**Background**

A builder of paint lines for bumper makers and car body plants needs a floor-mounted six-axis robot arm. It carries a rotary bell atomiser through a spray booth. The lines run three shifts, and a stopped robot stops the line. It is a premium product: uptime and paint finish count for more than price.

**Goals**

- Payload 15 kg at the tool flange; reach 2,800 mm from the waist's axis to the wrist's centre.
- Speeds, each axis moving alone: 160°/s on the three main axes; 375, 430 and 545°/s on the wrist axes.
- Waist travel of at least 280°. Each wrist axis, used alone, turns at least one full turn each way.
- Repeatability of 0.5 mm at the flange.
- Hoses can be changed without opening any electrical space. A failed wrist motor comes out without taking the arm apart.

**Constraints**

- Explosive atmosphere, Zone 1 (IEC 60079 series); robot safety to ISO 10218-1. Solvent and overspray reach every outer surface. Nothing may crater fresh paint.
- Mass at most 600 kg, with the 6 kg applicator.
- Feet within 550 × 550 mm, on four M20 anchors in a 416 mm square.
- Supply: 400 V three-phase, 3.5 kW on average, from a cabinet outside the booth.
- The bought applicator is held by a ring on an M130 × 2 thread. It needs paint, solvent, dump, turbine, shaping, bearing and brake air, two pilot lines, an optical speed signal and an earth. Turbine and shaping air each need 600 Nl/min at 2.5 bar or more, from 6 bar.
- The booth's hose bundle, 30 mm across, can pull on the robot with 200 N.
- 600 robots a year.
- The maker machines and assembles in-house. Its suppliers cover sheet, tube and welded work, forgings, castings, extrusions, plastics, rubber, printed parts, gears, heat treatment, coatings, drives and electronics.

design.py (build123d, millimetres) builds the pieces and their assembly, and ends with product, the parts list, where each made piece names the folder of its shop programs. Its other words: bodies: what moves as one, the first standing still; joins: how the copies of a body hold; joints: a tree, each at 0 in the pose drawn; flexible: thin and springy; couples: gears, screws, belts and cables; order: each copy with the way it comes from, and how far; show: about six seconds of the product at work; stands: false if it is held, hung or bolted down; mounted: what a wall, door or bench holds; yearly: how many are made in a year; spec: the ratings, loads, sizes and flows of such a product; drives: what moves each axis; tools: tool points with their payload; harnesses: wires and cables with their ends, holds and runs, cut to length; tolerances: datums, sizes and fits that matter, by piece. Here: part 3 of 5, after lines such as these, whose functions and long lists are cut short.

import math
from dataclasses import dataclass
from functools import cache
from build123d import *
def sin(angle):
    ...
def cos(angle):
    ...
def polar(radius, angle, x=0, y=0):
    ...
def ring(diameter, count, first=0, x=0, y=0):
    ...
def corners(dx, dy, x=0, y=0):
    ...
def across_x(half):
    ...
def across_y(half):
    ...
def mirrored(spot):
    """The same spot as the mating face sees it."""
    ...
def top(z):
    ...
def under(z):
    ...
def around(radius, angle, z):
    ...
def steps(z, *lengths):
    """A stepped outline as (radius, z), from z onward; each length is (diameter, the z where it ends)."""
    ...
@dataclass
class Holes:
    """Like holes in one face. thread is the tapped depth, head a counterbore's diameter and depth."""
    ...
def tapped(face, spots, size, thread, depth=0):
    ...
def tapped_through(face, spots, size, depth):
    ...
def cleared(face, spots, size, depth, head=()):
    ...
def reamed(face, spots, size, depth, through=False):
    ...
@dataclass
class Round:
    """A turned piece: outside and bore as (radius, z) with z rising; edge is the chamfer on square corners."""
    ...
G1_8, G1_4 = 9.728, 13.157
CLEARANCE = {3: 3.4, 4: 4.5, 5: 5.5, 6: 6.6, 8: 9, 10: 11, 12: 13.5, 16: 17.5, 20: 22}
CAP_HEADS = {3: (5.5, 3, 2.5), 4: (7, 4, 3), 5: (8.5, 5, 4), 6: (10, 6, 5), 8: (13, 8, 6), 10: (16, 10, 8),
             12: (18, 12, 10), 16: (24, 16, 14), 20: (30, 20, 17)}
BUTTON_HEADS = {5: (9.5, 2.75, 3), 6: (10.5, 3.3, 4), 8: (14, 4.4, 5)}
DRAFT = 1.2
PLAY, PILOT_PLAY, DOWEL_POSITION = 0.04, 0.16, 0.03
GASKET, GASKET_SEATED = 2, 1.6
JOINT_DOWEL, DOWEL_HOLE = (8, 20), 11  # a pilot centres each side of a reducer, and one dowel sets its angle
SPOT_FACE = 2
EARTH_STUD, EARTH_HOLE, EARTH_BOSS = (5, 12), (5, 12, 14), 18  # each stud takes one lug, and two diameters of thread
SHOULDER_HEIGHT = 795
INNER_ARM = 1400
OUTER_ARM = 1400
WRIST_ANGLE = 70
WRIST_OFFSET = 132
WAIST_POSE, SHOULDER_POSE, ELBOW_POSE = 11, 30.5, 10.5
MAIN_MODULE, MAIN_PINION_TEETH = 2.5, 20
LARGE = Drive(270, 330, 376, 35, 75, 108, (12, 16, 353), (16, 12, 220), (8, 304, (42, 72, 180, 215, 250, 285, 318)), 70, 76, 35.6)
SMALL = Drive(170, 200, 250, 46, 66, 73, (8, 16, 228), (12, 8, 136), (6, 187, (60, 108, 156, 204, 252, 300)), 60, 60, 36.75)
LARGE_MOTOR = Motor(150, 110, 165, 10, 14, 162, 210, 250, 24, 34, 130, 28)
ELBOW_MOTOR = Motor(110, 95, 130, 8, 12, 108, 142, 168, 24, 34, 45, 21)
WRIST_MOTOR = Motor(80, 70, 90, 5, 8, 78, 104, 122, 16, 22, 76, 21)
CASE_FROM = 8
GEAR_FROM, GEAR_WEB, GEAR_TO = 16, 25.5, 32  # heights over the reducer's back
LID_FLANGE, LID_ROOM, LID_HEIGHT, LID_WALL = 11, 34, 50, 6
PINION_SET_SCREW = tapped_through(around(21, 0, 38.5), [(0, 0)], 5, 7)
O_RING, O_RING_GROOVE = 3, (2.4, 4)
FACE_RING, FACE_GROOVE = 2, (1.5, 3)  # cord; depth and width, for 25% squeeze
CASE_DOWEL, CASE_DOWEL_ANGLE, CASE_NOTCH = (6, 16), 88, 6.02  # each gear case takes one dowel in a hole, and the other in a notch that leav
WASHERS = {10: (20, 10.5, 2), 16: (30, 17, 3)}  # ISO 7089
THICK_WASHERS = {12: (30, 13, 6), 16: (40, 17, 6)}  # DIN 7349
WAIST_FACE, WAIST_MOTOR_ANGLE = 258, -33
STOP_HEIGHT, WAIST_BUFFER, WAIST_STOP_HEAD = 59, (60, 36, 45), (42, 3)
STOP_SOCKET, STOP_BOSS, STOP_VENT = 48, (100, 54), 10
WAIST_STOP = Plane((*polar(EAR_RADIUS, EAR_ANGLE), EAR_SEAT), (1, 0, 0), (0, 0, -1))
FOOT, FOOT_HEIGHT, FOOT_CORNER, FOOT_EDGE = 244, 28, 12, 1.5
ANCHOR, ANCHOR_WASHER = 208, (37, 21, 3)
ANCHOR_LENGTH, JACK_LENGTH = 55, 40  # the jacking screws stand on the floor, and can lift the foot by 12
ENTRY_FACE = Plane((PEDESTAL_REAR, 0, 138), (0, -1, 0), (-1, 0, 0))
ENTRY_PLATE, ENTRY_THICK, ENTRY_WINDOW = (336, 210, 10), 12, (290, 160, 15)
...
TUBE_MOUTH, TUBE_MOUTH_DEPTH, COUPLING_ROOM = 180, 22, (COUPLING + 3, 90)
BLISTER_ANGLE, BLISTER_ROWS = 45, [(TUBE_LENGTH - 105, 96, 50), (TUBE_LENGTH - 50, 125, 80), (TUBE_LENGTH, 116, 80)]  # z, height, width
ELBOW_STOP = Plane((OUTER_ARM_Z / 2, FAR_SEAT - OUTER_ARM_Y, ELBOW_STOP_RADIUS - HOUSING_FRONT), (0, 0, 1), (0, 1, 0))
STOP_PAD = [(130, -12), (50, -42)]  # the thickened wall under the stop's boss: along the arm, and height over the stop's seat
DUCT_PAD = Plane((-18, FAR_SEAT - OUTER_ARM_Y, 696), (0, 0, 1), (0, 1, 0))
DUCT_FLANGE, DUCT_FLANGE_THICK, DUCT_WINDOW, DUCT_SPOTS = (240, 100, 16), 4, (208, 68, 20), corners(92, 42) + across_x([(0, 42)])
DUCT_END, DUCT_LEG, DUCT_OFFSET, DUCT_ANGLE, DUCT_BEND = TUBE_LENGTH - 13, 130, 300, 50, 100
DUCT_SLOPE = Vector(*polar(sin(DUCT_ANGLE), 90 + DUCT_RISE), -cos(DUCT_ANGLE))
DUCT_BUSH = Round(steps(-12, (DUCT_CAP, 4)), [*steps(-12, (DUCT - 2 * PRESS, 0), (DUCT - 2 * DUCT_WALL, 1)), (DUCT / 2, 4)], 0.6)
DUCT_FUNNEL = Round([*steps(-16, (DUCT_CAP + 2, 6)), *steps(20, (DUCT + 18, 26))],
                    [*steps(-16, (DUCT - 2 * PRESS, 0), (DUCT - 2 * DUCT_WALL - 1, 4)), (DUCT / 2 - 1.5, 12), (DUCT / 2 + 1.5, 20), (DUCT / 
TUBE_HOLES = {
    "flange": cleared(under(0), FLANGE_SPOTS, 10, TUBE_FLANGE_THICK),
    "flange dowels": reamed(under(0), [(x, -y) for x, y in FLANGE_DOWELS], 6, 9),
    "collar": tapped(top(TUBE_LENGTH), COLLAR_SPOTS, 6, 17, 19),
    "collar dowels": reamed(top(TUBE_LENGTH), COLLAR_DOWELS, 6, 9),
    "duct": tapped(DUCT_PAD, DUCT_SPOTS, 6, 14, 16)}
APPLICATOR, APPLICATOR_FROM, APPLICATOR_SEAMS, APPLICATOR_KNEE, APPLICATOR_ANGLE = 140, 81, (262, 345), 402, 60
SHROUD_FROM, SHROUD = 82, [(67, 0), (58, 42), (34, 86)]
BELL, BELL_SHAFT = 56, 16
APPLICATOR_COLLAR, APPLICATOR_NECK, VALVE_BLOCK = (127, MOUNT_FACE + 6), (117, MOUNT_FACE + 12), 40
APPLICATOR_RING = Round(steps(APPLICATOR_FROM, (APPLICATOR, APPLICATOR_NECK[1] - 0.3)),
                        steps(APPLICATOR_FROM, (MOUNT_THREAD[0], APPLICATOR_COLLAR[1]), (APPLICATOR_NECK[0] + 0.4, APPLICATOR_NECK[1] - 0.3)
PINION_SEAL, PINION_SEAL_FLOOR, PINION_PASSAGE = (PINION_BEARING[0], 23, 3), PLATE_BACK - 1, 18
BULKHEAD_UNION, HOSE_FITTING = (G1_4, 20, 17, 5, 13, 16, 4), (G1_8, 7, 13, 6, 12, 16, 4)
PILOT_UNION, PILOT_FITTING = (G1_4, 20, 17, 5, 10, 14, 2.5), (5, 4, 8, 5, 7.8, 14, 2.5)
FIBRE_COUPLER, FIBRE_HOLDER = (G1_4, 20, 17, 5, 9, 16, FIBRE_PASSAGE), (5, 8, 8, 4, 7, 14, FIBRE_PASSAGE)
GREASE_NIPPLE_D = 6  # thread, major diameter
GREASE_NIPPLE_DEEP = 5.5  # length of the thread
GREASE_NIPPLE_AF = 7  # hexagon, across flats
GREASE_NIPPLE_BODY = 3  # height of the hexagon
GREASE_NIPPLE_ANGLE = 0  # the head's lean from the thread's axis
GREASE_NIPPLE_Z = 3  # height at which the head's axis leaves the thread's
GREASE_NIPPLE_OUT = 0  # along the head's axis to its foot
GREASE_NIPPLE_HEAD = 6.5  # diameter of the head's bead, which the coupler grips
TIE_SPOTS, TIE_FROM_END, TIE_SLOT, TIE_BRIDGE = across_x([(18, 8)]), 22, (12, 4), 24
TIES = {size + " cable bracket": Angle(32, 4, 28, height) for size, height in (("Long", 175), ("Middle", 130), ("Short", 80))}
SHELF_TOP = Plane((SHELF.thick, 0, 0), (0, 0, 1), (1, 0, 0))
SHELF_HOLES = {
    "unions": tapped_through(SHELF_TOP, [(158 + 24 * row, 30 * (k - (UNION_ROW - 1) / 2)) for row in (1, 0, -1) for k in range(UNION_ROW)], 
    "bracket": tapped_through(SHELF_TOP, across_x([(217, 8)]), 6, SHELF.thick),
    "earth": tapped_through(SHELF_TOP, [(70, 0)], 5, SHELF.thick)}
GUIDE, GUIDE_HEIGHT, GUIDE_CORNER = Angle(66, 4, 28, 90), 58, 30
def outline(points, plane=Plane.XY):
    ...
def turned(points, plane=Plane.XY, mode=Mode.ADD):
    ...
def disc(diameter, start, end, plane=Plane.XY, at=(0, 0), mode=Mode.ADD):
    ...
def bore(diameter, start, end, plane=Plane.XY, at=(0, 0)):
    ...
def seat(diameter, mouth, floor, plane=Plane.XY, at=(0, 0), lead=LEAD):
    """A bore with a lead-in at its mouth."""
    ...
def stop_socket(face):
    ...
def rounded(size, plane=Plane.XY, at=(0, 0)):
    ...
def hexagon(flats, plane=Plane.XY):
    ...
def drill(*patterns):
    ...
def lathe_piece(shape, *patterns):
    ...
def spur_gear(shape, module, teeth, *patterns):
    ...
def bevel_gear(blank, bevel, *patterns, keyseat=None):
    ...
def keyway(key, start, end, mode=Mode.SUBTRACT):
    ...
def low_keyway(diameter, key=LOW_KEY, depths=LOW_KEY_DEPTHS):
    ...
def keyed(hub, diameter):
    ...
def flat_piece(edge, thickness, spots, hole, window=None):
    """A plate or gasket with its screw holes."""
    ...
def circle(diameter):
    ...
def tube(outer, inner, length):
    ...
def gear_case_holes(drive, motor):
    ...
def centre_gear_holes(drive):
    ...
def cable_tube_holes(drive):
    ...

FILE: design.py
# ======== Outer arm and wrist

@cache
def outer_arm_skin():
    with BuildPart() as skin:
        turned([(0, 0), (TUBE_REAR / 2, 0), (TUBE_FRONT / 2, TUBE_LENGTH), (0, TUBE_LENGTH)])
        extrude(rounded(TUBE_FLANGE_SIZE), TUBE_FLANGE_THICK)
        sections = []
        for z, height, width in BLISTER_ROWS:
            with BuildSketch(top(z).rotated((0, 0, BLISTER_ANGLE)), mode=Mode.PRIVATE) as section:
                Polygon(*across_x([(60, -width / 2 - 14), (height, -width / 2)]), align=None)
                fillet(section.vertices().group_by(Axis.X)[-1], 18)
            sections.append(section.sketch.face())
        loft(sections, ruled=True)
        extrude(rounded(DUCT_FLANGE, DUCT_PAD), -STOP_BOSS[1])
        disc(STOP_BOSS[0], -STOP_BOSS[1], 0, ELBOW_STOP)
    return skin.part


def outer_arm_hollow():
    """(radius, z) of the cored hollow."""
    mouth = TUBE_LENGTH - TUBE_MOUTH_DEPTH
    return [(TUBE_REAR / 2 - TUBE_WALL, 0), (TUBE_FRONT / 2 - TUBE_WALL, mouth - 20), (TUBE_MOUTH / 2, mouth), (TUBE_MOUTH / 2, TUBE_LENGTH)]


def outer_arm_room():
    with BuildPart() as room:
        turned([(0, 0), *outer_arm_hollow(), (0, TUBE_LENGTH)])
        bore(STOP_BOSS[0] - 10, -STOP_BOSS[1], 0, ELBOW_STOP)
        extrude(ELBOW_STOP * outline(across_y(STOP_PAD), Plane.XZ), TUBE_FRONT / 2, both=True, mode=Mode.SUBTRACT)
        extrude(rounded(DUCT_WINDOW, DUCT_PAD), -STOP_BOSS[1])
    return room.part

def make_outer_arm():
    with BuildPart() as arm:
        add(outer_arm_skin())
        add(outer_arm_room(), mode=Mode.SUBTRACT)
        for at in SHAFT_SPOTS:
            bore(COUPLING_ROOM[0], 0, COUPLING_ROOM[1], at=at)
            bore(COUPLING_ROOM[0], TUBE_LENGTH - COUPLING_ROOM[1], TUBE_LENGTH, at=at)
        for at in TUBE_SEAT_SPOTS:
            bore(TUBE_SEAT_CUTTER, TUBE_SCREW_SEAT, TUBE_FLANGE_THICK, at=at)
        stop_socket(ELBOW_STOP)
        drill(*TUBE_HOLES.values())
    return arm.part


SHAFT_TUBE_FROM = SHAFT_GAP + COUPLING_HUB + COUPLING_GAP
SHAFT_TUBE_LENGTH = TUBE_LENGTH - 2 * SHAFT_TUBE_FROM
TUBE_KEYSEATS = [around(SHAFT_TUBE / 2 - TUBE_KEY_DEPTHS[0], 0, z) for z in (COUPLING_HUB / 2, SHAFT_TUBE_LENGTH - COUPLING_HUB / 2)]


def duct_path():
    """The duct's ends and corners, from the wrist outward."""
    inner = Vector(0, 0, DUCT_END - DUCT_LEG)
    outer = inner + DUCT_SLOPE * DUCT_OFFSET / sin(DUCT_ANGLE)
    return [Vector(0, 0, DUCT_END), inner, outer, outer - (0, 0, DUCT_LEG)]


def make_hose_duct():
    with BuildPart() as duct:
        with BuildLine():
            FilletPolyline(*duct_path(), radius=DUCT_BEND)
        with BuildSketch(top(DUCT_END)):
            Circle(DUCT / 2)
            Circle(DUCT / 2 - DUCT_WALL, mode=Mode.SUBTRACT)
        sweep()
    return duct.part


def make_duct_flange():
    inner, outer = [DUCT_PAD.offset(DUCT_FLANGE_THICK / 2).to_local_coords(p) for p in duct_path()[1:3]]
    along, across, rise = (inner - outer).normalized()
    with BuildSketch() as hole, Locations((inner.X - inner.Z * along / rise, inner.Y - inner.Z * across / rise)):
        Ellipse((DUCT + DUCT_FLANGE_THICK * along) / abs(2 * rise) + 0.6, DUCT / 2 + 0.5, rotation=math.degrees(math.atan2(across, along)))
    return flat_piece(rounded(DUCT_FLANGE), DUCT_FLANGE_THICK, DUCT_SPOTS, CLEARANCE[6], hole.sketch.face())


def make_duct_bush():
    return lathe_piece(DUCT_BUSH)


def make_duct_funnel():
    return lathe_piece(DUCT_FUNNEL)


def make_hose_clamp_half():
    with BuildPart() as half:
        add(tube(HOSE_CLAMP, HOSE_CLAMP_BORE, HOSE_CLAMP_BAR))
        chamfer(half.edges().filter_by(GeomType.CIRCLE).group_by(SortBy.RADIUS)[0], HOSE_CLAMP_FLARE)
        split(bisect_by=HOSE_CLAMP_BACK, keep=Keep.BOTTOM)
        split(bisect_by=HOSE_CLAMP_BACK.offset(-HOSE_CLAMP_BAR))
        drill(*HOSE_CLAMP_HOLES)
    return half.part


def make_shaft_tube():
    with BuildPart() as shaft:
        add(tube(SHAFT_TUBE, SHAFT_TUBE - 2 * SHAFT_TUBE_WALL, SHAFT_TUBE_LENGTH))
        with BuildSketch(*TUBE_KEYSEATS):
            SlotOverall(TUBE_KEY[2], TUBE_KEY[0])
        extrude(amount=TUBE_KEY[1], mode=Mode.SUBTRACT)
    return shaft.part


def wrist_pinion(shape):
    with BuildPart() as pinion:
        add(spur_gear(shape, SPUR_MODULE, SPUR_PINION_TEETH))
        with BuildSketch(around(SHAFT_KEY[1] - SHAFT_KEY[0], 0, KEY_AT)):
            SlotOverall(KEY_LENGTH, SHAFT_KEY[0])
        extrude(amount=SHAFT_KEY[0], mode=Mode.SUBTRACT)
    return pinion.part


def make_roll_pinion():
    return wrist_pinion(WRIST_PINIONS[0])


def make_bend_pinion():
    return wrist_pinion(WRIST_PINIONS[1])


def make_tool_pinion():
    return wrist_pinion(WRIST_PINIONS[2])


def make_wrist_housing():
    with BuildPart() as collar:
        turned(COLLAR.contour)
        for at in POCKET_SPOTS:
            bore(PINION_POCKET, NEEDLE_FROM + NEEDLE_BEARING[2], COLLAR_BACK, at=at)
            seat(NEEDLE_SEAT, NEEDLE_FROM + NEEDLE_BEARING[2], NEEDLE_FROM, at=at)
        with BuildSketch(top(COLLAR_FRONT)):
            for at in COLLAR_SPOTS:
                SlotCenterPoint(Vector(*at) * 1.1, at, SCALLOP)
        extrude(amount=SCALLOP_FLOOR - COLLAR_FRONT, mode=Mode.SUBTRACT)
        drill(*[holes for name, holes in WRIST_HOLES.items() if name.startswith("collar")])
    return collar.part


def make_bearing_plate():
    with BuildPart() as plate:
        turned(BEARING_PLATE.contour)
        for at in POCKET_SPOTS:
            seat(PINION_SEAT, COLLAR_BACK, COLLAR_BACK + PINION_BEARING[2], at=at)
            seat(PINION_SEAL[1], COLLAR_BACK + PINION_BEARING[2], PINION_SEAL_FLOOR, at=at)
            bore(PINION_PASSAGE, COLLAR_BACK, PLATE_BACK, at=at)
        drill(WRIST_HOLES["plate"], WRIST_HOLES["plate dowels"])
    return plate.part


def knuckle_body(diameter, reach_in, reach_out, bend=KNUCKLE_BEND):
    """A round section led round the wrist's bend, so far along both axes."""
    with BuildPart() as body:
        with BuildLine(Plane.XZ):
            FilletPolyline((0, -reach_in), (0, 0), polar(reach_out, 90 - WRIST_ANGLE), radius=bend)
        with BuildSketch(top(-reach_in)):
            Circle(diameter / 2)
        sweep()
    return body.part


def knuckle(face, socket, floor, *patterns):
    with BuildPart() as body:
        add(knuckle_body(KNUCKLE, face, KNUCKLE_FACE))
        add(knuckle_body(KNUCKLE_CORE, face + 1, KNUCKLE_FACE + 1), mode=Mode.SUBTRACT)
        for leg, sizes in zip(KNUCKLE_LEGS, ((socket, face, floor), (WRIST_SEAT, KNUCKLE_FACE, BEARING_FROM))):
            seat(*sizes, leg)
            bore(KNUCKLE_ROOM, GEAR_ROOM_FROM, KNUCKLE_FACE, leg)
        drill(KNUCKLE_RETAINER_HOLES, *patterns)
    return body.part


def make_first_knuckle():
    return knuckle(KNUCKLE_FACE, WRIST_SEAT, BEARING_FROM, KNUCKLE_HUB_HOLES, KNUCKLE_MARK, *FIRST_GREASE_HOLES)


def make_second_knuckle():
    return knuckle(SECOND_FACE, SPIGOT, SECOND_FLOOR, KNUCKLE_DOWEL_HOLES, *KNUCKLE_SIDE_HOLES, *SECOND_GREASE_HOLES)


def liner_leg(mouth, at, wall=0):
    """A taper from the elbow liner's throat to a circle on the leg's axis."""
    with BuildPart() as leg:
        with BuildSketch(Plane.XY.rotated((0, -WRIST_ANGLE / 2, 0))):
            Ellipse(LINER_THROAT[0] / 2 + wall, LINER_THROAT[1] / 2 + wall)
        with BuildSketch(top(at)):
            Circle(mouth / 2)
        loft(ruled=True)
    return leg.part


def liner_core():
    return liner_leg(WRIST_BORE, ELBOW_LINER_END)


def liner_skin():
    with BuildPart() as skin:
        add(liner_leg(LINER_SPIGOT + LINER_GRIP, LINER_SHOULDER, LINER_THROAT_WALL))
        disc(LINER_SPIGOT + LINER_GRIP, LINER_SHOULDER, ELBOW_LINER_END)
    return skin.part


def make_elbow_liner():
    """It lies still between two bevel gears, and parts the hoses from the grease. A core draws from each end, and a ground collar is pressed on there."""
    with BuildPart() as half:
        add(liner_skin())
        add(liner_core(), mode=Mode.SUBTRACT)
    with BuildPart() as liner:
        for leg in KNUCKLE_LEGS:
            add(leg * half.part)
        extrude(LINER_FLANK * circle(LINER_SPRUE), (LINER_SPIGOT + LINER_GRIP) / 2 - LINER_FLANK.origin.Y, taper=DRAFT)
    return liner.part


def make_liner_collar():
    return lathe_piece(LINER_COLLAR)


def blind_keyway():
    """Length, width and corner of the inner bevel's milled keyway, and its middle."""
    return (8, LOW_KEY[0], 1.5), (low_keyway(INNER_SEAT)[2] - 2.5, 0)


def make_inner_bevel():
    size, at = blind_keyway()
    with BuildPart() as gear:
        add(bevel_gear(INNER_BEVEL_BLANK, INNER_BEVEL))
        extrude(rounded(size, top(LINER_FROM), at), BEARING_FROM - LINER_FROM, mode=Mode.SUBTRACT)
    return gear.part


def make_outer_bevel():
    return bevel_gear(OUTER_BEVEL_BLANK, OUTER_BEVEL, keyseat=KEYSEATS["Outer bevel"])


def make_tool_bevel():
    return bevel_gear(TOOL_BEVEL, INNER_BEVEL, WRIST_HOLES["bevel"], WRIST_HOLES["bevel dowel"])


def make_roll_gear():
    return spur_gear(ROLL_GEAR, SPUR_MODULE, SPUR_TEETH, WRIST_HOLES["roll gear"])


def make_bend_gear():
    return keyed(spur_gear(BEND_GEAR, SPUR_MODULE, SPUR_TEETH), OUTER_SEAT)


def make_tool_gear():
    return keyed(spur_gear(TOOL_GEAR, SPUR_MODULE, SPUR_TEETH), INNER_SEAT)


def make_roll_hub():
    return lathe_piece(ROLL_HUB, WRIST_HOLES["roll hub"], WRIST_HOLES["roll hub gear"])


def make_roll_clamp_ring():
    return lathe_piece(ROLL_CLAMP, WRIST_HOLES["roll clamp"])


def make_roll_retainer():
    return lathe_piece(ROLL_RETAINER, WRIST_HOLES["roll retainer"])


def make_bearing_retainer():
    return lathe_piece(RETAINER, WRIST_HOLES["retainer"], WRIST_HOLES["retainer mark"])


def make_bend_sleeve():
    return bevel_gear(BEND_SLEEVE, OUTER_BEVEL, keyseat=KEYSEATS["Bend sleeve"])


def make_bend_hub():
    return keyed(lathe_piece(BEND_HUB, WRIST_HOLES["hub access"], WRIST_HOLES["hub dowel"], WRIST_HOLES["hub mark"], *HUB_SIDE_HOLES), HUB_SEAT)


def make_ring_nut():
    with BuildPart() as nut:
        turned(RING_NUT.contour)
        with BuildSketch(top(RING_NUT.outside[-1][1])):
            for angle in (0, 90):
                Rectangle(SPIGOT, NUT_SLOT[0], rotation=angle)
        extrude(amount=-NUT_SLOT[1], mode=Mode.SUBTRACT)
    return nut.part


def make_tool_sleeve():
    return bevel_gear(TOOL_SLEEVE, INNER_BEVEL, keyseat=KEYSEATS["Tool sleeve"])


def make_idler_sleeve():
    return bevel_gear(IDLER_SLEEVE, INNER_BEVEL, keyseat=KEYSEATS["Idler sleeve"])


def make_large_mesh_shim():
    return tube(*MESH_SHIMS["Large"])


def make_small_mesh_shim():
    return tube(*MESH_SHIMS["Small"])


def make_tool_flange():
    return lathe_piece(TOOL_FLANGE, *[holes for name, holes in WRIST_HOLES.items() if name.startswith("flange")])


def make_applicator_mount():
    with BuildPart() as mount:
        add(lathe_piece(MOUNT, *[WRIST_HOLES[name] for name in ("mount", "mount dowel", "posts", "fibre", "ports")], *PASSAGES))
        seat(CUP_BORE, MOUNT_BACK, CUP_FLOOR)
        extrude(rounded(HOSE_CLAMP_POCKET, top(MOUNT_BACK)), HOSE_CLAMP_BAR, mode=Mode.SUBTRACT)
    return mount.part


def make_hose_bush():
    return tube(*HOSE_BUSH)


def make_long_liner():
    return lathe_piece(LINERS["long"])


def make_idler_liner():
    return lathe_piece(LINERS["idler"])


def make_flange_liner():
    return lathe_piece(LINERS["flange"])


# ======== Bought units

def reducer_holes(drive):
    screw = drive.carrier_screws[0]
    return {"case": [tapped(top(drive.length), drive.lid_spots, drive.lid_screws[0], 20)],
            "carrier": [tapped(under(0), drive.carrier_spots, screw, 2 * screw), tapped(under(0), cable_tube_holes(drive).spots, 5, 14)],
            "input": [tapped(top(drive.length + GEAR_FROM), centre_gear_holes(drive).spots, 6, 14)]}


def reducer_case(drive):
    depth, width = O_RING_GROOVE
    groove = drive.flange_to + 1
    outside = steps(CASE_FROM, (drive.body - PILOT_PLAY, drive.flange_from), (drive.flange, drive.flange_to), (drive.body - PILOT_PLAY, groove),
                    (drive.body - 2 * depth, groove + width), (drive.body - PILOT_PLAY, drive.length))
    holes = cleared(under(drive.flange_from), drive.case_spots, drive.case_screws[0], drive.flange_to - drive.flange_from)
    dowels = [reamed(top(drive.length), drive.dowel_spots, 6, 9), reamed(top(drive.flange_to), [drive.case_dowel], JOINT_DOWEL[0], DOWEL_HOLE)]
    return lathe_piece(Round(outside, steps(CASE_FROM, (drive.carrier, drive.length)), 0.3), holes, *dowels, *reducer_holes(drive)["case"])


def reducer_carrier(drive):
    inside = steps(0, (drive.tube + PLAY, 10), (drive.tube + 4, drive.length - 40), (drive.tube + 60.1, drive.length - 20), (drive.tube + 46.1, drive.length - 2))
    dowel_hole = reamed(under(0), [mirrored(drive.carrier_dowel)], JOINT_DOWEL[0], DOWEL_HOLE)
    return lathe_piece(Round(steps(0, (drive.carrier - PILOT_PLAY, drive.length - 2)), inside), dowel_hole, *reducer_holes(drive)["carrier"])


def reducer_input(drive):
    start, seat = drive.length - 39.9, drive.length + GEAR_FROM
    shape = Round(steps(start, (drive.tube + 60, drive.length - 20.1), (drive.tube + 46, seat), (drive.tube + 12 - PLAY, seat + 8)), steps(start, (drive.tube + 4, seat + 8)))
    return lathe_piece(shape, *reducer_holes(drive)["input"])


def motor_section(motor, z):
    half, cut = motor.side / 2, (motor.circle / 2 - CAP_HEADS[motor.screw][0] / 2 - 1.5) / cos(45) - motor.side / 2
    return outline(across_y([(cut, -half), (half, -cut), (half, cut), (cut, half)]), top(z))


def motor_stator(motor):
    with BuildPart() as stator:
        extrude(rounded((motor.side, motor.side, motor.side / 7)), motor.flange)
        extrude(motor_section(motor, 0), motor.stator_end, dir=(0, 0, 1))
        disc(motor.pilot - PLAY, -3, 0)
        for x, y in motor.sockets:
            disc(motor.plug - 2, motor.mouth - 32, motor.mouth, at=(x, y))
            disc(motor.plug - 6, -y, 1 - motor.side / 2, Plane.XZ, (x, motor.mouth - 19))
        bore(motor.shaft + 6.1, -3, motor.flange)
        bore(motor.side / 2 + 1, motor.flange, motor.stator_end)
        drill(cleared(top(motor.flange), ring(motor.circle, 4, 45), motor.screw, motor.flange))
    return stator.part


def motor_rotor(motor, key):
    with BuildPart() as rotor:
        turned(Round(steps(-motor.shaft_length, (motor.shaft, -4), (motor.shaft + 6, motor.flange + 0.1),
                           (motor.side / 2, motor.stator_end - 0.1), (motor.shaft, motor.brake_end - 1))).contour)
        keyway(key, 2 - motor.shaft_length, -5, Mode.ADD)
    return rotor.part


def motor_brake(motor):
    with BuildPart() as brake:
        extrude(motor_section(motor, motor.stator_end), motor.brake_end - motor.stator_end, dir=(0, 0, 1))
        chamfer(brake.edges().group_by(Axis.Z)[-1], 3)
        bore(motor.shaft + 0.1, motor.stator_end, motor.brake_end)
    return brake.part


def motor_encoder(motor):
    return lathe_piece(Round(steps(motor.brake_end, (0.6 * motor.side, motor.length)), edge=3))


GEARBOX_HOLES = [tapped(under(0), ring(GEARBOX_CIRCLE, 4), 5, 12), tapped_through(top(GEARBOX_LENGTH), ring(WRIST_MOTOR.circle, 4, 45), 5, 12)]


def make_gearbox_housing():
    with BuildPart() as housing:
        turned(Round(steps(-3, (GEARBOX_PILOT - PLAY, 0), (GEARBOX, GEARBOX_LENGTH - 1))).contour)
        extrude(rounded((WRIST_MOTOR.side, WRIST_MOTOR.side, WRIST_MOTOR.side / 7), top(GEARBOX_LENGTH)), -12)
        turned(Round(steps(-4, (20.1, 4), (44.1, GEARBOX_LENGTH - 8), (30.1, GEARBOX_LENGTH - 3.5), (WRIST_MOTOR.pilot, GEARBOX_LENGTH + 1)), edge=0.1).contour, mode=Mode.SUBTRACT)
        drill(*GEARBOX_HOLES)
    return housing.part


def make_gearbox_output():
    with BuildPart() as output:
        turned(Round(steps(-GEARBOX_REACH, (SHAFT - PLAY, GEARBOX_SEAT - HOUSING_FRONT - SHAFT_GAP), (20, 4.1), (44, 18))).contour)
        keyway(SHAFT_KEY, 3 - GEARBOX_REACH, 3 - GEARBOX_REACH + KEY_LENGTH, Mode.ADD)
    return output.part


def make_gearbox_input():
    with BuildPart() as hub:
        turned(Round(steps(18.1, (44, GEARBOX_LENGTH - 8.1), (30, GEARBOX_LENGTH - 5)), steps(18.1, (WRIST_MOTOR.shaft, GEARBOX_LENGTH - 5))).contour)
        keyway(WRIST_MOTOR_KEY, 0, GEARBOX_LENGTH)
    return hub.part


def jaws(start, end, first=0):
    """Three jaws of a coupling, the first at this angle."""
    section = outline(steps(start, (JAW[0], end)) + steps(end, (COUPLING, start)), Plane.XZ)
    return [Solid.revolve(section.rotate(Axis.Z, first + angle - JAW[2] / 2), JAW[2], Axis.Z) for angle in (0, 120, 240)]


def coupling_hub(shaft):
    with BuildPart() as hub:
        disc(COUPLING, 0, COUPLING_HUB)
        seat(shaft, 0, COUPLING_HUB)
        add(jaws(COUPLING_HUB, COUPLING_HUB + JAW[1]))
        Box(COUPLING, HUB_SLIT, COUPLING_HUB, align=(Align.MAX, Align.CENTER, Align.MIN), mode=Mode.SUBTRACT)
        drill(CLAMP_HOLE, CLAMP_THREAD)
        if shaft == SHAFT:
            keyway(SHAFT_KEY, 0, COUPLING_HUB)
        else:
            with Locations(Rot(0, 0, TUBE_KEY_ANGLE)):
                keyway(low_keyway(shaft, TUBE_KEY, TUBE_KEY_DEPTHS), 0, COUPLING_HUB)
    return hub.part


def make_coupling_spider():
    with BuildPart() as spider:
        add(tube(COUPLING - 1, JAW[0] - 4, SPIDER))
        add(jaws(0, SPIDER) + jaws(0, SPIDER, 60), mode=Mode.SUBTRACT)
    return spider.part


def bearing_ring(size, outer):
    inner, outside, width = size
    lands = (19.2, 19.7) if size == PINION_BEARING else ((inner + outside) / 2 - 0.05, (inner + outside) / 2 + 0.05)
    return lathe_piece(Round(steps(0, (outside if outer else lands[0], width)), steps(0, (lands[1] if outer else inner, width)), 0.3))


def lip_seal(shaft, seat, width):
    section = [(0.93, 0), (1, 0.1), (1, 1), (0.74, 1), (0.72, 0.3), (0.36, 0.3), (0.36, 0.9), (0.23, 0.95), (0, 0.72), (0.2, 0.28), (0.22, 0)]
    with BuildPart() as seal:
        turned([((shaft + a * (seat - shaft)) / 2, b * width) for a, b in section])
    return seal.part


def o_ring_bore(drive):
    return round(drive.body - 2 * O_RING_GROOVE[0])


def o_ring(inner, thickness):
    with BuildPart() as cord:
        Torus((inner + thickness) / 2, thickness / 2)
    return cord.part


def screw(kind, size, length):
    head, height, key = (BUTTON_HEADS if kind == "ISO7380" else CAP_HEADS)[size]
    shank = [(0, -length), (0.4 * size, -length), (size / 2, 0.1 * size - length)]
    rest, floor = {"ISO4762": ([(size / 2, 0), (head / 2, 0), (head / 2, 0.9 * height), (0.44 * head, height), (0, height)], 0.45 * height),
                   "ISO7380": ([(size / 2, 0), (head / 2, 0), (head / 2, 0.15 * height), (0.42 * head, 0.6 * height), (0.24 * head, height), (0, height)], 0.4 * height),
                   "ISO10642": ([(size / 2, -0.62 * size), (1.12 * size, 0), (0, 0)], -0.44 * size),
                   "ISO4026": ([(size / 2, 0), (0, 0)], -0.46 * size)}[kind]
    with BuildPart() as piece:
        turned(shank + rest)
        extrude(hexagon(key if floor > 0 else size / 2, top(floor)), 2 * size, dir=(0, 0, 1), mode=Mode.SUBTRACT)
    return piece.part


def dowel(diameter, length):
    return lathe_piece(Round(steps(0, (diameter, length)), edge=diameter / 10))


def fitting(thread, reach, flats, height, body, length, passage=0):
    """A unit that screws into a port: stud below z = 0, then a hexagon and a round body."""
    with BuildPart() as unit:
        disc(thread, -reach, 0)
        extrude(hexagon(flats), height, dir=(0, 0, 1))
        turned(Round(steps(height - 1, (body, length)), edge=1).contour)
        if passage:
            bore(passage, -reach, length)
    return unit.part


def make_grease_nipple_nipple():
    lean = math.radians(GREASE_NIPPLE_ANGLE)
    along = (math.sin(lean), 0, math.cos(lean))
    with BuildPart() as nipple:
        Cylinder(GREASE_NIPPLE_D / 2, GREASE_NIPPLE_DEEP, align=(Align.CENTER, Align.CENTER, Align.MAX))
        chamfer(nipple.edges().group_by(Axis.Z)[0], 0.6)
        with BuildSketch():
            RegularPolygon(GREASE_NIPPLE_AF / 2, 6, major_radius=False, rotation=30)  # a flat faces +x
        extrude(amount=GREASE_NIPPLE_BODY)
        with BuildSketch(Plane(origin=(0, 0, GREASE_NIPPLE_Z), x_dir=(along[2], 0, -along[0]), z_dir=(0, -1, 0))):  # half the head
            f = GREASE_NIPPLE_OUT
            Polygon((0, 0), (3, 0), (3, f), (2.45, f + 1.4), (2.45, f + 2.8), (GREASE_NIPPLE_HEAD / 2, f + 3.8), (GREASE_NIPPLE_HEAD / 2, f + 4.9), (1.6, f + 7.5), (0, f + 7.5), align=None)
        revolve(axis=Axis((0, 0, GREASE_NIPPLE_Z), along))
        with Locations(Plane(origin=(0, 0, GREASE_NIPPLE_Z), x_dir=(along[2], 0, -along[0]), z_dir=along).offset(GREASE_NIPPLE_OUT + 7.5)):
            Cylinder(1, 1, mode=Mode.SUBTRACT)
            with Locations((0, 0, -0.9)):
                Sphere(0.9)  # the ball that closes it
        with Locations((0, 0, -GREASE_NIPPLE_DEEP)):
            Cylinder(1.25, GREASE_NIPPLE_DEEP + GREASE_NIPPLE_Z, align=(Align.CENTER, Align.CENTER, Align.MIN), mode=Mode.SUBTRACT)
    return nipple.part


def snap_ring(outer, inner, thickness):
    with BuildPart() as clip:
        add(tube(outer, inner, thickness))
        Box(outer, 4, 2 * thickness, align=(Align.MIN, Align.CENTER, Align.CENTER), mode=Mode.SUBTRACT)
    return clip.part


def make_screw_plug():
    with BuildPart() as plug:
        turned(Round(steps(-10, (G1_4, 0), (18, 4))).contour)
        extrude(hexagon(6, top(-2)), 6, dir=(0, 0, 1), mode=Mode.SUBTRACT)
    return plug.part


def standoff(thread, flats, length, stud, depth):
    with BuildPart() as post:
        extrude(hexagon(flats), length, dir=(0, 0, 1))
        disc(thread, -stud, 0)
        bore(thread, length - depth, length)
    return post.part


def make_cable_transit():
    """Its halves are screwed together round three rubber modules, whose cores are peeled out to suit the cables."""
    width, length, height = SOCKET_BODY
    with BuildPart() as frame:
        extrude(rounded((width, length, 4)), 4)
        extrude(rounded((width, length - 23, 5)), height)
        for at in TRANSIT_SPOTS:
            extrude(rounded(TRANSIT_MODULE, top(height), at), -2, mode=Mode.SUBTRACT)
            disc(TRANSIT_CORE, height - 2, height, at=at)
        for y in (-36, 36):
            disc(8, -width / 2 - 5, width / 2 + 5, Plane.YZ, (y, height - 8))
        drill(cleared(top(4), corners(*SOCKET_HOLES), 4, 4))
    return frame.part


def make_bulkhead_socket():
    width, length, height = SOCKET_BODY
    with BuildPart() as socket:
        extrude(rounded((width, length, 4)), 4)
        extrude(rounded((width, length - 23, 5)), height)
        extrude(rounded((width - 7, length - 31, 3), top(height)), -14, mode=Mode.SUBTRACT)
        extrude(rounded((SOCKET_CUTOUT[0] - 2, SOCKET_CUTOUT[1] - 2, 4)), -SOCKET_BACK)
        for y in (-36, 36):
            disc(8, -width / 2 - 5, width / 2 + 5, Plane.YZ, (y, height - 8))
        drill(cleared(top(4), corners(*SOCKET_HOLES), 4, 4))
    return socket.part

def make_battery_box():
    with BuildPart() as box:
        extrude(rounded((*BATTERY[:2], 5)), BATTERY[2] - BATTERY_LID)
        extrude(rounded((BATTERY[0] + 2, BATTERY[1] + 2, 6), top(BATTERY[2])), -BATTERY_LID)
        disc(BATTERY_STUD[0], -BATTERY_STUD[1], 0)
        extrude(rounded((BATTERY[0] + 22, 14, 3)), 4)
        drill(cleared(top(4), BATTERY_SPOTS, 4, 4))
    return box.part


# ======== Applicator, bought

APPLICATOR_HEAD = Plane(Pos(0, 0, APPLICATOR_KNEE) * Rot(0, APPLICATOR_ANGLE, 0) * Pos(0, 0, SHROUD_FROM))
TURBINE_LINES, SHAPING_LINES = ("turbine air A", "turbine air B", "bearing air", "brake air", "speed"), ("shaping air A", "shaping air B")
HEAD_LINES = ("paint", *SHAPING_LINES, *TURBINE_LINES)
LINES = {line: (at, CHANNELS[HOSES[line]]) for line, at in PORTS.items()} | {"speed": (FIBRE_AT, FIBRE_PASSAGE)}  # place and bore


def make_applicator_body():
    """Solvent, dump and the two pilots end in the valve block, whose trigger, dump and wash valves are undrawn"""
    with BuildPart() as body:
        with BuildLine(Plane.XZ):
            FilletPolyline((0, MOUNT_FACE), (0, APPLICATOR_KNEE), polar(SHROUD_FROM, 90 - APPLICATOR_ANGLE, 0, APPLICATOR_KNEE), radius=APPLICATOR / 2 + 4)
        with BuildSketch(top(MOUNT_FACE)):
            Circle(APPLICATOR / 2)
            for at, channel in map(LINES.get, HEAD_LINES):
                with Locations(at):
                    Circle(channel / 2, mode=Mode.SUBTRACT)
        sweep()
        turned([*steps(MOUNT_FACE, APPLICATOR_COLLAR, APPLICATOR_NECK), *steps(APPLICATOR_NECK[1], (APPLICATOR + 2, MOUNT_FACE))], mode=Mode.SUBTRACT)
        for z in APPLICATOR_SEAMS:
            turned([(APPLICATOR / 2 + 1, z - 2), (APPLICATOR / 2 + 1, z + 2), (APPLICATOR / 2 - 1, z)], mode=Mode.SUBTRACT)
        seat(MOUNT_CUP, MOUNT_FACE, PORT_FACE)
        drill(*[Holes(under(PORT_FACE), [(x, -y)], channel, VALVE_BLOCK) for line, ((x, y), channel) in LINES.items() if line not in HEAD_LINES],
              Holes(under(MOUNT_FACE), TOOL_DOWEL, 6 + PLAY, 20))
    return body.part


def make_applicator_ring():
    return lathe_piece(APPLICATOR_RING)


def make_applicator_shroud():
    end = SHROUD[-1][1]
    with BuildPart() as shroud:
        with BuildSketch(Plane.XZ):
            with BuildLine():
                ThreePointArc(*SHROUD)
                Polyline(SHROUD[-1], *steps(end, (BELL + 4, end - 22), (BELL_SHAFT + 0.1, 20)), (0, 20), (0, 0), SHROUD[0])
            make_face()
        revolve(axis=Axis.Z)
        (paint, paint_bore), gallery = LINES["paint"], end - 28
        add(Solid.extrude(Pos(*paint) * circle(paint_bore), Vector(-paint[0], -paint[1], 20)), mode=Mode.SUBTRACT)
        for shaping, shaping_bore in map(LINES.get, SHAPING_LINES):
            add(Solid.extrude(Pos(*shaping) * circle(shaping_bore), Vector(*shaping).normalized() * (BELL + 4) / 2 - Vector(*shaping, -gallery)), mode=Mode.SUBTRACT)
        turned(Round(steps(gallery - 3, (BELL + 14, gallery + 3)), steps(gallery - 3, (BELL + 2, gallery + 3))).contour, mode=Mode.SUBTRACT)
        drill(Holes(top(end), ring(BELL + 8, 12), 1.5, end - gallery), *[Holes(top(end), [at], channel, end) for at, channel in map(LINES.get, TURBINE_LINES)])
    return shroud.part


def make_bell_cup():
    end = SHROUD[-1][1]
    with BuildPart() as cup:
        turned([(1, 20.1), (BELL_SHAFT / 2, 20.1), (BELL_SHAFT / 2, end - 20), (BELL / 2, end), (BELL / 2, end + 3), (BELL / 2 - 1, end + 3), (6, end - 12), (1, end - 12)])
    return cup.part


# ======== Where everything sits, in the order of assembly

SOLES = Pos(0, 0, ANCHOR_LENGTH - ANCHOR_WASHER[2] - FOOT_HEIGHT)  # the anchor screws reach this far into the booth's floor plate
BASE = Rot(0, 0, -WAIST_POSE)
ENTRY = BASE * ENTRY_FACE.offset(GASKET_SEATED).location
ARM = Pos(0, ARM_FACE, SHOULDER_HEIGHT) * Rot(0, SHOULDER_POSE - 90, 0) * Rot(-90, 0, 0)
FOREARM = Pos(INNER_ARM * sin(SHOULDER_POSE), 0, SHOULDER_HEIGHT + INNER_ARM * cos(SHOULDER_POSE)) * Rot(0, ELBOW_POSE, 0)
TUBE = FOREARM * NOSE.location
FLIP = Rot(180, 0, 0)
OUT = [0, -600, 0]  # through the opening of either cover
WRIST = TUBE * Pos(0, 0, OUTER_ARM - HOUSING_FRONT)
WRIST_IN = WRIST * FLIP
WRIST_MID = WRIST * Rot(0, WRIST_ANGLE, 0)
BEND = WRIST_MID * Rot(0, 0, BEND_POSE)
IDLER = WRIST_MID * Rot(0, 0, 180 / INNER_BEVEL.teeth)
IDLER_OUT = IDLER * Pos(0, 0, WRIST_OFFSET) * FLIP
SECOND = BEND * Pos(0, 0, WRIST_OFFSET) * Rot(0, 0, 180)
WRIST_OUT = SECOND * Rot(0, WRIST_ANGLE, 0)
TOOL = WRIST_OUT * Rot(0, 0, 180 + TOOL_POSE)
BELL_PLACE = TOOL * APPLICATOR_HEAD.location
MAIN_JOINTS = {  # size, drive, motor, the case's frame and body, the carrier's frame and body, the motor's turn on its seat
    "waist": ("Large", LARGE, LARGE_MOTOR, WAIST.location, "turret", BASE * Pos(0, 0, WAIST_FACE), "base", -90),
    "shoulder": ("Large", LARGE, LARGE_MOTOR, SHOULDER.location, "turret", ARM * Pos(0, 0, SHOULDER_SEAT) * FLIP, "inner arm", 0),
    "elbow": ("Elbow", SMALL, ELBOW_MOTOR, FOREARM * ELBOW.location, "outer arm", ARM * Pos(INNER_ARM, 0, ELBOW_SEAT) * FLIP, "inner arm", 0)}
WRIST_JOINTS = ("roll", "bend", "tool")
WRIST_MOTOR_TURNS = (90, 90, 0)
GEARBOXES = [TUBE * Pos(*at, GEARBOX_SEAT - HOUSING_FRONT) * FLIP for at in SHAFT_SPOTS]
PINION_TURNS = [Rot(0, 0, -angle * (1 + SPUR_TEETH / SPUR_PINION_TEETH)) for angle in SHAFT_ANGLES]

BONDS = {name: frame * holes["earth"].face.location * Pos(*holes["earth"].spots[0]) for name, frame, holes in (
    ("Pedestal", BASE, PEDESTAL_HOLES), ("Turret", Location(), TURRET_HOLES), ("Inner arm", ARM, ARM_HOLES), ("Elbow housing", FOREARM, HOUSING_HOLES))}

SHELF_PLACE = SHELF_FOOT.location
SHELF_EARTH = SHELF_PLACE * SHELF_TOP.location * Pos(*SHELF_HOLES["earth"].spots[0])

# The fittings at the two ends of each line: at the union bracket, and in the applicator's mount
UNIONS = {line: ("Pilot union", PILOT_UNION) if line in PILOTS else ("Bulkhead union", BULKHEAD_UNION) for line in HOSES} | {"speed": ("Fibre coupler", FIBRE_COUPLER)}
FITTINGS = {line: ("Pilot fitting", PILOT_FITTING) if line in PILOTS else ("Hose fitting", HOSE_FITTING) for line in HOSES} | {"speed": ("Fibre holder", FIBRE_HOLDER)}
HOSE_CLAMP_PLACE, HOSE_BUSH_PLACE = TOOL * Pos(0, 0, MOUNT_BACK), WRIST_IN * Pos(0, 0, LINER_ENDS["long"])

PLACES, BODIES, JOINS, MOTORS, BRACKETS, LINE_ENDS = {}, {"base": []}, [], {}, {}, {}


def at_z(frame, z):
    return frame * Pos(0, 0, z)


def point(frame, x=0, y=0, z=0):
    return [round(v, 4) for v in (SOLES * frame * Pos(x, y, z)).position]


def way(frame, x=0, y=0, z=1):
    return [round(v, 7) for v in (frame * Pos(x, y, z)).position - frame.position]


def copies(name, body, *places):
    known = PLACES.setdefault(name, [])
    names = [f"{name}-{len(known) + k + 1}" for k in range(len(places))]
    known += places
    BODIES.setdefault(body, []).extend(names)
    return names


def last(name):
    return f"{name}-{len(PLACES[name])}"


def move(names, frame, travel):
    """A step that brings these copies in along the frame's z: from above, or from below if travel is negative."""
    return {"put": names, "from": way(frame, z=math.copysign(1, travel)), "travel": abs(travel)}


def put(name, body, place, travel, join=None, how="press"):
    names = copies(name, body, place)
    if join:
        JOINS.append([names[0], last(join), how])
    return move(names, place, travel)


def group(name, parts, frame, travel):
    return [{"group": name, "steps": parts}, move(["@" + name], frame, travel)]


def screws(size, length, body, frame, spots, kind="Cap screw"):
    return move(copies(f"{kind} M{size}x{length}", body, *[frame * Pos(*spot) for spot in spots]), frame, length + 2)


def onward(step, *moves):
    """The same step, with these further moves on its way out."""
    return {"put": step["put"], "path": [[v * step["travel"] for v in step["from"]], *moves]}


def screws_in(holes, size, length, body, frame):
    return screws(size, length, body, at_z(frame * holes.face.location, -holes.head[1] if holes.head else 0), holes.spots)


def lid(name, gasket, body, frame, thickness, spots, size, length, travel=40, kind="Button screw"):
    return [put(gasket, body, at_z(frame, (GASKET_SEATED - GASKET) / 2), travel), put(name, body, at_z(frame, GASKET_SEATED), travel),
            screws(size, length, body, at_z(frame, GASKET_SEATED + thickness), spots, kind)]


def bearing(name, place, travel, outer_body, seat, inner_body, shaft):
    rings = copies(name + " outer ring", outer_body, place) + copies(name + " inner ring", inner_body, place)
    JOINS.extend([[rings[0], seat, "press"], [rings[1], shaft, "press"]])
    return move(rings, place, travel)


def on_key(name, body, frame, travel, sleeve, sleeve_frame):
    """A key laid in the sleeve, and a gear or hub shrunk on over it up to its shoulder."""
    return [onward(put("Low key", body, sleeve_frame * KEYSEATS[sleeve].location, LOW_KEY[1], sleeve), way(frame, z=3 * travel)), put(name, body, frame, travel, sleeve)]


def dowels(size, body, frame, spots, sunk, piece):
    return [put("Dowel {}x{}".format(*size), body, frame * Pos(*at, -sunk), 20, piece) for at in spots]


def stop_steps(joint, body, casting, place):
    if joint == "waist":
        post = [put("Waist stop post", body, place, 10, casting), put("Waist stop buffer", body, place, -110)]
    else:
        post = [put("Stop post", body, place, 10, casting), put("Stop buffer", body, place, STOP_HEIGHT + 10, "Stop post")]
    return group(joint + " stop", post, place, STOP_SOCKET + 10)


def bracket(key, name, body, frame, holes, turn, pair=0):
    (x0, y0), (x1, y1) = holes.spots[2 * pair:2 * pair + 2]
    place = frame * holes.face.location * Pos((x0 + x1) / 2, (y0 + y1) / 2) * Rot(0, 0, turn) * Pos(-TIE_SPOTS[0][0], 0)
    fitted = [put(name, body, place, 10), screws(6, 12, body, at_z(place, TIES[name].thick), TIE_SPOTS)]
    BRACKETS[key] = last(name), at_z(place, TIES[name].height - TIE_FROM_END)
    return fitted


def carrier_screws(holes, size, length, body, frame):
    """They bear on washers in spot faces; thick, wide ones spread their load on the aluminium arm."""
    kind, washers = ("Washer", WASHERS) if body == "base" else ("Thick washer", THICK_WASHERS)
    face = at_z(frame * holes.face.location, -SPOT_FACE)
    return [move(copies(f"{kind} M{size}", body, *[face * Pos(*at) for at in holes.spots]), face, 10),
            screws(size, length, body, at_z(face, washers[size][2]), holes.spots)]


def earth_stud(body, place):
    return [put("Earth lock washer", body, at_z(place, EARTH_LUG), 10), put("Earth stud", body, at_z(place, EARTH_LUG + EARTH_WASHER[2]), EARTH_STUD[1] + 2)]


def line_end(end, name, sizes, body, place, travel):
    step = put(name, body, place, travel)
    LINE_ENDS[end] = last(name), at_z(place, sizes[5])
    return step


def hose_clamp():
    halves = [HOSE_CLAMP_PLACE * Rot(0, 0, turn) for turn in (0, 180)]
    parts = [put("Hose clamp half", "flange", place, 20) for place in halves] + [screws_in(HOSE_CLAMP_HOLES[0], 4, 20, "flange", place) for place in halves]
    return group("hose clamp", parts, HOSE_CLAMP_PLACE, -30)


def guide_steps(at):
    body, place = "inner arm", ARM * Pos(*at, ARM_PAD) * Pos(-TIE_SPOTS[0][0], 0)
    eye = place * Plane((0, 0, GUIDE_HEIGHT), (0, 1, 0), (1, 0, 0)).location
    return [put("Guide bracket", body, place, 10), screws(6, 12, body, at_z(place, GUIDE.thick), TIE_SPOTS),
            put("Hose eye", body, eye, -20), put("Eye ring", body, at_z(eye, GUIDE.thick), 15, "Hose eye", "snap")]


def reducer_steps(joint):
    size, drive, _, frame, body, output, link, _ = MAIN_JOINTS[joint]
    unit = copies(f"{size} reducer case", body, frame) + copies(f"{size} reducer carrier", link, output) + copies(f"{size} reducer input", joint + " input", frame)
    back, bolt = at_z(frame, drive.length), drive.case_screws[0]
    parts = [{"put": unit},
             put(f"{size} reducer O-ring", body, at_z(frame, drive.flange_to + 1 + O_RING_GROOVE[1] / 2), 60),
             *dowels(CASE_DOWEL, body, back, drive.dowel_spots, CASE_DOWEL[1] / 2, f"{size} reducer case"),
             *dowels(JOINT_DOWEL, body, at_z(frame, drive.flange_to), [drive.case_dowel], 10, f"{size} reducer case"),
             *dowels(JOINT_DOWEL, link, output * FLIP, [mirrored(drive.carrier_dowel)], 10, f"{size} reducer carrier"),
             put(f"{size} centre gear", joint + " input", back, 30),
             screws_in(centre_gear_holes(drive), 6, 20, joint + " input", back),
             put(f"{size} cable tube", link, output, -180),
             screws_in(cable_tube_holes(drive), 5, 16, link, output)]
    return [*group(joint + " reducer", parts, frame, -180),
            screws(bolt, {12: 65, 8: 35}[bolt], body, frame * under(drive.flange_from).location, drive.case_spots)]


def motor_copies(size, joint, body, place, rotor):
    MOTORS[joint] = place
    return [name for part in ("stator", "brake", "encoder") for name in copies(f"{size} motor {part}", body, place)] + copies(f"{size} motor rotor", joint + " rotor", rotor)


def case_steps(joint, *path):
    size, drive, motor, frame, body, _, _, _ = MAIN_JOINTS[joint]
    back = at_z(frame, drive.length)
    case = [put(f"{size} gear case", body, back, 60),
            put(f"{size} case O-ring", body, at_z(back, FACE_GROOVE[0] / 2), -10),
            put(f"{size} flange O-ring", body, back * Pos(drive.offset, 0, LID_HEIGHT - FACE_GROOVE[0] / 2), 10),
            put(f"{size} tube seal", body, at_z(back, LID_HEIGHT) * FLIP, -15, f"{size} gear case"),
            move(copies("Screw plug", body, *[back * Pos(*at, LID_HEIGHT) for at in gear_case_holes(drive, motor)["grease"].spots]), back, 15)]
    return [{"group": joint + " gear case", "steps": case}, {"put": [f"@{joint} gear case"], "path": list(path)}]


def drive_steps(joint, *motor_path):
    size, drive, motor, frame, body, _, _, turn = MAIN_JOINTS[joint]
    back, holes = at_z(frame, drive.length), gear_case_holes(drive, motor)
    seat = back * Pos(drive.offset, 0, LID_HEIGHT)
    rotor = seat * Rot(0, 0, 180 / MAIN_PINION_TEETH)
    pinion = at_z(rotor, -LID_HEIGHT)
    unit = [{"put": motor_copies(size, joint, body, seat * Rot(0, 0, turn), rotor)},
            put("Motor pinion", joint + " rotor", pinion, -35),
            put("Set screw M5x6", joint + " rotor", pinion * PINION_SET_SCREW.face.location, 10)]
    return [onward(screws_in(holes["flange"], drive.lid_screws[0], 25, body, back), way(back, z=140 if joint == "waist" else 40), OUT),
            {"group": joint + " motor", "steps": unit}, {"put": [f"@{joint} motor"], "path": [way(back, z=33 if joint == "elbow" else 40), *motor_path]},
            onward(screws(motor.screw, {10: 30, 8: 25}[motor.screw], body, at_z(back, LID_HEIGHT + motor.flange), holes["motor"].spots), way(back, z=motor.length - 10), OUT)]


def turret_steps():
    here = Location()
    return [put("Turret", "turret", here, 10),
            *case_steps("waist", [0, 0, 10], [0, -91, 0], [-16, 0, 200], OUT), *reducer_steps("waist"), *drive_steps("waist", [-80, -30, 90], OUT),
            *[onward(step, [0, 0, 85], OUT) for step in bracket("turret", "Long cable bracket", "turret", here, TURRET_HOLES["bracket"], 180)],
            *[onward(step, [60, 0, 130], OUT) for step in earth_stud("turret", BONDS["Turret"])],
            *case_steps("shoulder", [0, -12, 0], [0, 0, 30], OUT), *reducer_steps("shoulder"), *drive_steps("shoulder", [0, 0, 90], OUT),
            *bracket("shoulder", "Long cable bracket", "turret", at_z(SHOULDER.location, LARGE.length), gear_case_holes(LARGE, LARGE_MOTOR)["bracket"], 180),
            put("Relief valve", "turret", TURRET_HOLES["valve"].face.location * Pos(*VALVE_AT), 25),
            put("Screw plug", "turret", TURRET_HOLES["plug"].face.location * Pos(*PLUG_AT), 20),
            *stop_steps("waist", "turret", "Turret", WAIST_STOP.location), *stop_steps("shoulder", "turret", "Turret", SHOULDER_STOP.location),
            *hose_bracket_steps()]


def hose_bracket_steps():
    body, clamp = "turret", HEAD.location * PIPE_CLAMP_HOLES.face.offset(PIPE_CLAMP_HALF).location
    welded = [put("Bracket head", body, HEAD.location, 20), put("Bracket bar", body, BAR.location, 20, "Bracket head", "weld"),
              put("Bracket stay", body, STAY_PLACE.location, -30, "Bracket head", "weld"), put("Bracket foot", body, STAY_FOOT.location, -20, "Bracket stay", "weld")]
    return [*group("hose bracket", welded, BAR_SEAT.location, 40), screws_in(BAR_HOLES, 8, 16, body, BAR.location),
            screws(8, 16, body, STAY_FOOT.offset(BRACKET_FOOT_THICK).location, BRACKET_FOOT_SPOTS, "Button screw"),
            put("Pipe clamp half", body, clamp * FLIP, -20), put("Pipe clamp half", body, clamp, 20), put("Pipe clamp cover", body, at_z(clamp, PIPE_CLAMP_HALF), 20),
            screws(6, 50, body, at_z(clamp, PIPE_CLAMP_HALF + PIPE_CLAMP_COVER), PIPE_CLAMP_HOLES.spots)]


def shelf_steps():
    face = SHELF_PLACE * SHELF_TOP.location
    return [put("Union bracket", "turret", SHELF_PLACE, 10),
            *[line_end(line + " inlet", *union, "turret", face * Pos(*at), 30) for (line, union), at in zip(UNIONS.items(), SHELF_HOLES["unions"].spots)],
            *bracket("shelf", "Long cable bracket", "turret", SHELF_PLACE, SHELF_HOLES["bracket"], 0), *earth_stud("turret", SHELF_EARTH)]


POINTER_FACE = BASE * PEDESTAL_HOLES["pointer"].face.location
POINTER_PLACE = POINTER_FACE * Plane((*PEDESTAL_HOLES["pointer"].spots[0], 0), (0, 0, 1), (0, 1, 0)).location
BOARD_PLACE = ENTRY * Pos(*BOARD_AT, -STANDOFF[2]) * FLIP
SOCKETS = at_z(ENTRY, -CARRIER_POST[2])


def entry_steps():
    outside, inside = (lambda at: ENTRY * Pos(*at, ENTRY_THICK)), (lambda at: ENTRY * Pos(*at) * FLIP)
    sockets = [put("Socket carrier", "base", at_z(SOCKETS, -SOCKET_CARRIER_THICK), 10), put("Power socket", "base", SOCKETS * Pos(*POWER_AT), 30),
               put("Signal socket", "base", SOCKETS * Pos(*SIGNAL_AT), 30), screws(4, 10, "base", at_z(SOCKETS, 4), SOCKET_SPOTS)]
    return [put("Entry plate", "base", ENTRY, 10),
            *[put("Cable transit", "base", outside(at), 30) for at in (POWER_AT, SIGNAL_AT)], screws(4, 12, "base", at_z(ENTRY, ENTRY_THICK + 4), SOCKET_SPOTS),
            put("Flow switch", "base", outside(FLOW_SWITCH_AT), 20),
            put("Switch socket", "base", outside(SWITCH_SOCKET_AT), 20),
            put("Purge regulator", "base", inside(REGULATOR_AT), 20), put("Pressure switch", "base", inside(PRESSURE_SWITCH_AT), 20),
            put("Battery box", "base", outside(BATTERY_AT), 20), screws(4, 10, "base", at_z(outside(BATTERY_AT), 4), BATTERY_SPOTS),
            *earth_stud("base", inside(EARTH_AT)),
            move(copies("Standoff", "base", *[inside(BOARD_AT) * Pos(*at) for at in BOARD_SPOTS]), ENTRY, -15),
            move(copies("Carrier post", "base", *map(inside, CARRIER_POST_SPOTS)), ENTRY, -15), *group("socket carrier", sockets, ENTRY, -40),
            move(copies("Cap screw M5x12", "base", *[SOCKETS * Pos(*at, -SOCKET_CARRIER_THICK) * FLIP for at in CARRIER_POST_SPOTS]), ENTRY, -15),
            put("Junction board", "base", BOARD_PLACE, 20), screws(3, 6, "base", at_z(BOARD_PLACE, BOARD_THICK), BOARD_SPOTS)]


def elbow_steps():
    body, fitted = "outer arm", [put("Elbow housing", "outer arm", FOREARM, 10)]
    nozzle = TUBE * Pos(*PURGE_AT, BULKHEAD - HOUSING_FRONT)
    fitted += [onward(put("Purge nozzle", body, nozzle, -20), OUT), onward(put("Purge fitting", body, at_z(nozzle, -NOZZLE_LENGTH) * FLIP, 20), OUT)]
    for k in (1, 0, 2):
        joint, place, seat = WRIST_JOINTS[k], GEARBOXES[k], at_z(GEARBOXES[k], GEARBOX_LENGTH)
        unit = copies("Gearbox housing", body, place) + copies("Gearbox output", joint + " shaft", place * PINION_TURNS[k]) + copies("Gearbox input", joint + " rotor", place)
        motor = motor_copies("Wrist", joint, body, seat * Rot(0, 0, WRIST_MOTOR_TURNS[k]), seat)
        fitted += [{"put": unit, "path": [way(place, z=70), OUT]},
                   screws(5, 16, body, at_z(TUBE, -HOUSING_HOLES["gearboxes"].head[1]), ring(GEARBOX_CIRCLE, 4, 0, *SHAFT_SPOTS[k])),
                   {"put": motor, "path": [way(place, z=WRIST_MOTOR.shaft_length + 1), OUT]},
                   onward(screws(5, 16, body, at_z(seat, WRIST_MOTOR.flange), ring(WRIST_MOTOR.circle, 4, 45)), way(place, z=WRIST_MOTOR.length - WRIST_MOTOR.flange), OUT)]
    fitted += [*reducer_steps("elbow"), *case_steps("elbow", [0, -38, 0], way(FOREARM, z=12), OUT), *drive_steps("elbow", way(FOREARM, z=6), OUT),
               *bracket("elbow", "Middle cable bracket", body, at_z(FOREARM * ELBOW.location, SMALL.length), gear_case_holes(SMALL, ELBOW_MOTOR)["bracket"], 180),
               *[onward(step, OUT) for step in earth_stud(body, BONDS["Elbow housing"])],
               *dowels((6, 16), body, TUBE, FLANGE_DOWELS, 8, "Elbow housing")]
    lines = {joint + " shaft": TUBE * Pos(*at) * FLIP * turn * FLIP for joint, at, turn in zip(WRIST_JOINTS, SHAFT_SPOTS, PINION_TURNS)}
    for shaft, line in lines.items():
        fitted += half_coupling(shaft, at_z(line, SHAFT_GAP), BODIES[shaft][0])
    seats = at_z(TUBE, TUBE_SCREW_SEAT)
    fitted += [*group("outer arm", [put("Outer arm", body, TUBE, 10), *stop_steps("elbow", body, "Outer arm", TUBE * ELBOW_STOP.location)], TUBE, 60),
               *[onward(step, way(TUBE, *at, 0)) for at in FLANGE_SPOTS
                 for step in (put("Washer M10", body, seats * Pos(*at), 10), screws(10, 35, body, at_z(seats, WASHERS[10][2]), [at]))]]
    for (shaft, line), (x, y) in zip(lines.items(), SHAFT_SPOTS):
        ends = [at_z(line, SHAFT_TUBE_FROM + COUPLING_HUB) * FLIP, at_z(line, TUBE_LENGTH - SHAFT_TUBE_FROM - COUPLING_HUB)]
        parts = [put("Shaft tube", shaft, at_z(line, SHAFT_TUBE_FROM), 10)]
        parts += [put("Tube key", shaft, at_z(line, SHAFT_TUBE_FROM) * floor.location, 8, "Shaft tube") for floor in TUBE_KEYSEATS]
        parts += [step for end in ends for step in clamped("Tube hub", shaft, end * Rot(0, 0, -TUBE_KEY_ANGLE), last("Shaft tube"))]
        built, step = group(shaft, parts, line, COUPLING_GAP)
        fitted += [built, onward(step, way(TUBE, -x / 2, -y / 2, 0), way(TUBE, z=TUBE_LENGTH))]
    return fitted


def clamped(name, body, place, shaft):
    hub = put(name, body, place, 35)
    JOINS.append([*hub["put"], shaft, "clamp"])
    return group(last(name).lower() + " with screw", [hub, screws_in(CLAMP_HOLE, 5, 16, body, place)], place, 35)


def half_coupling(body, place, shaft):
    """A keyed hub clamped on a shaft, and its spider. The drive shaft plugs into it, and floats by 2 each way."""
    return [*clamped("Keyed hub", body, place, shaft), put("Coupling spider", body, at_z(place, COUPLING_HUB + (COUPLING_GAP - SPIDER) / 2), 20)]


def duct_steps():
    body = "outer arm"
    parts = [put("Hose duct", body, TUBE, 10), {"put": put("Duct flange", body, TUBE * DUCT_PAD.location, 10, "Hose duct", "weld")["put"], "along": "Hose duct-1"},
             put("Duct funnel", body, TUBE * Pos(duct_path()[-1]) * FLIP, 20, "Hose duct"), put("Duct bush", body, TUBE * Pos(duct_path()[0]), 20, "Hose duct")]
    built, step = group("hose duct", parts, TUBE, -28)
    return [built, onward(step, way(TUBE, *DUCT_SLOPE * 220)), screws(6, 16, body, at_z(TUBE * DUCT_PAD.location, DUCT_FLANGE_THICK), DUCT_SPOTS, "Button screw")]


def retainer(name, body, frame, travel):
    return group(name, [put("Bearing retainer", body, frame, 10), put("Wrist seal", body, at_z(frame, 65) * FLIP, -10, "Bearing retainer")], frame, travel)


def liner_seal(body, frame):
    middle = at_z(frame, sum(LINER_GROOVE[2:]) / 2)
    return [put("Liner O-ring", body, middle, -20), put("Liner glide ring", body, at_z(middle, -GLIDE_RING[2] / 2), -20)]


def elbow_liner(body, frame):
    parts = [put("Elbow liner", body, frame, 10), *[put("Liner collar", body, frame * leg.location, 10, "Elbow liner") for leg in KNUCKLE_LEGS]]
    return group(body + " liner", parts, frame, 20)


def grease_steps(body, frame, *patterns):
    """A nipple, and the screw that is taken out to let the old grease go."""
    nipple, vent = [frame * holes.face.location * Pos(*at, -holes.head[1]) for holes in patterns for at in holes.spots]
    return [put("Grease nipple", body, nipple, 20), put("Button screw M6x8", body, vent, 20)]


def flange_steps():
    return [put("Tool bevel", "flange", TOOL, 10), put("Large mesh shim", "flange", at_z(TOOL, SHIMMED), 20),
            bearing("Wrist bearing", at_z(WRIST_OUT, BEARING_FROM), 20, "second knuckle", "Second knuckle-1", "flange", "Tool bevel-1"),
            *retainer("tool retainer", "second knuckle", WRIST_OUT, 20),
            *dowels(SMALL_DOWEL, "flange", at_z(TOOL, FLANGE_BACK), BEVEL_DOWEL, 6, "Tool bevel"),
            put("Tool flange", "flange", TOOL, 20), screws_in(WRIST_HOLES["flange screws"], 4, 20, "flange", TOOL),
            put("Flange liner", "flange", TOOL, 55, "Tool bevel"), *liner_seal("flange", TOOL)]
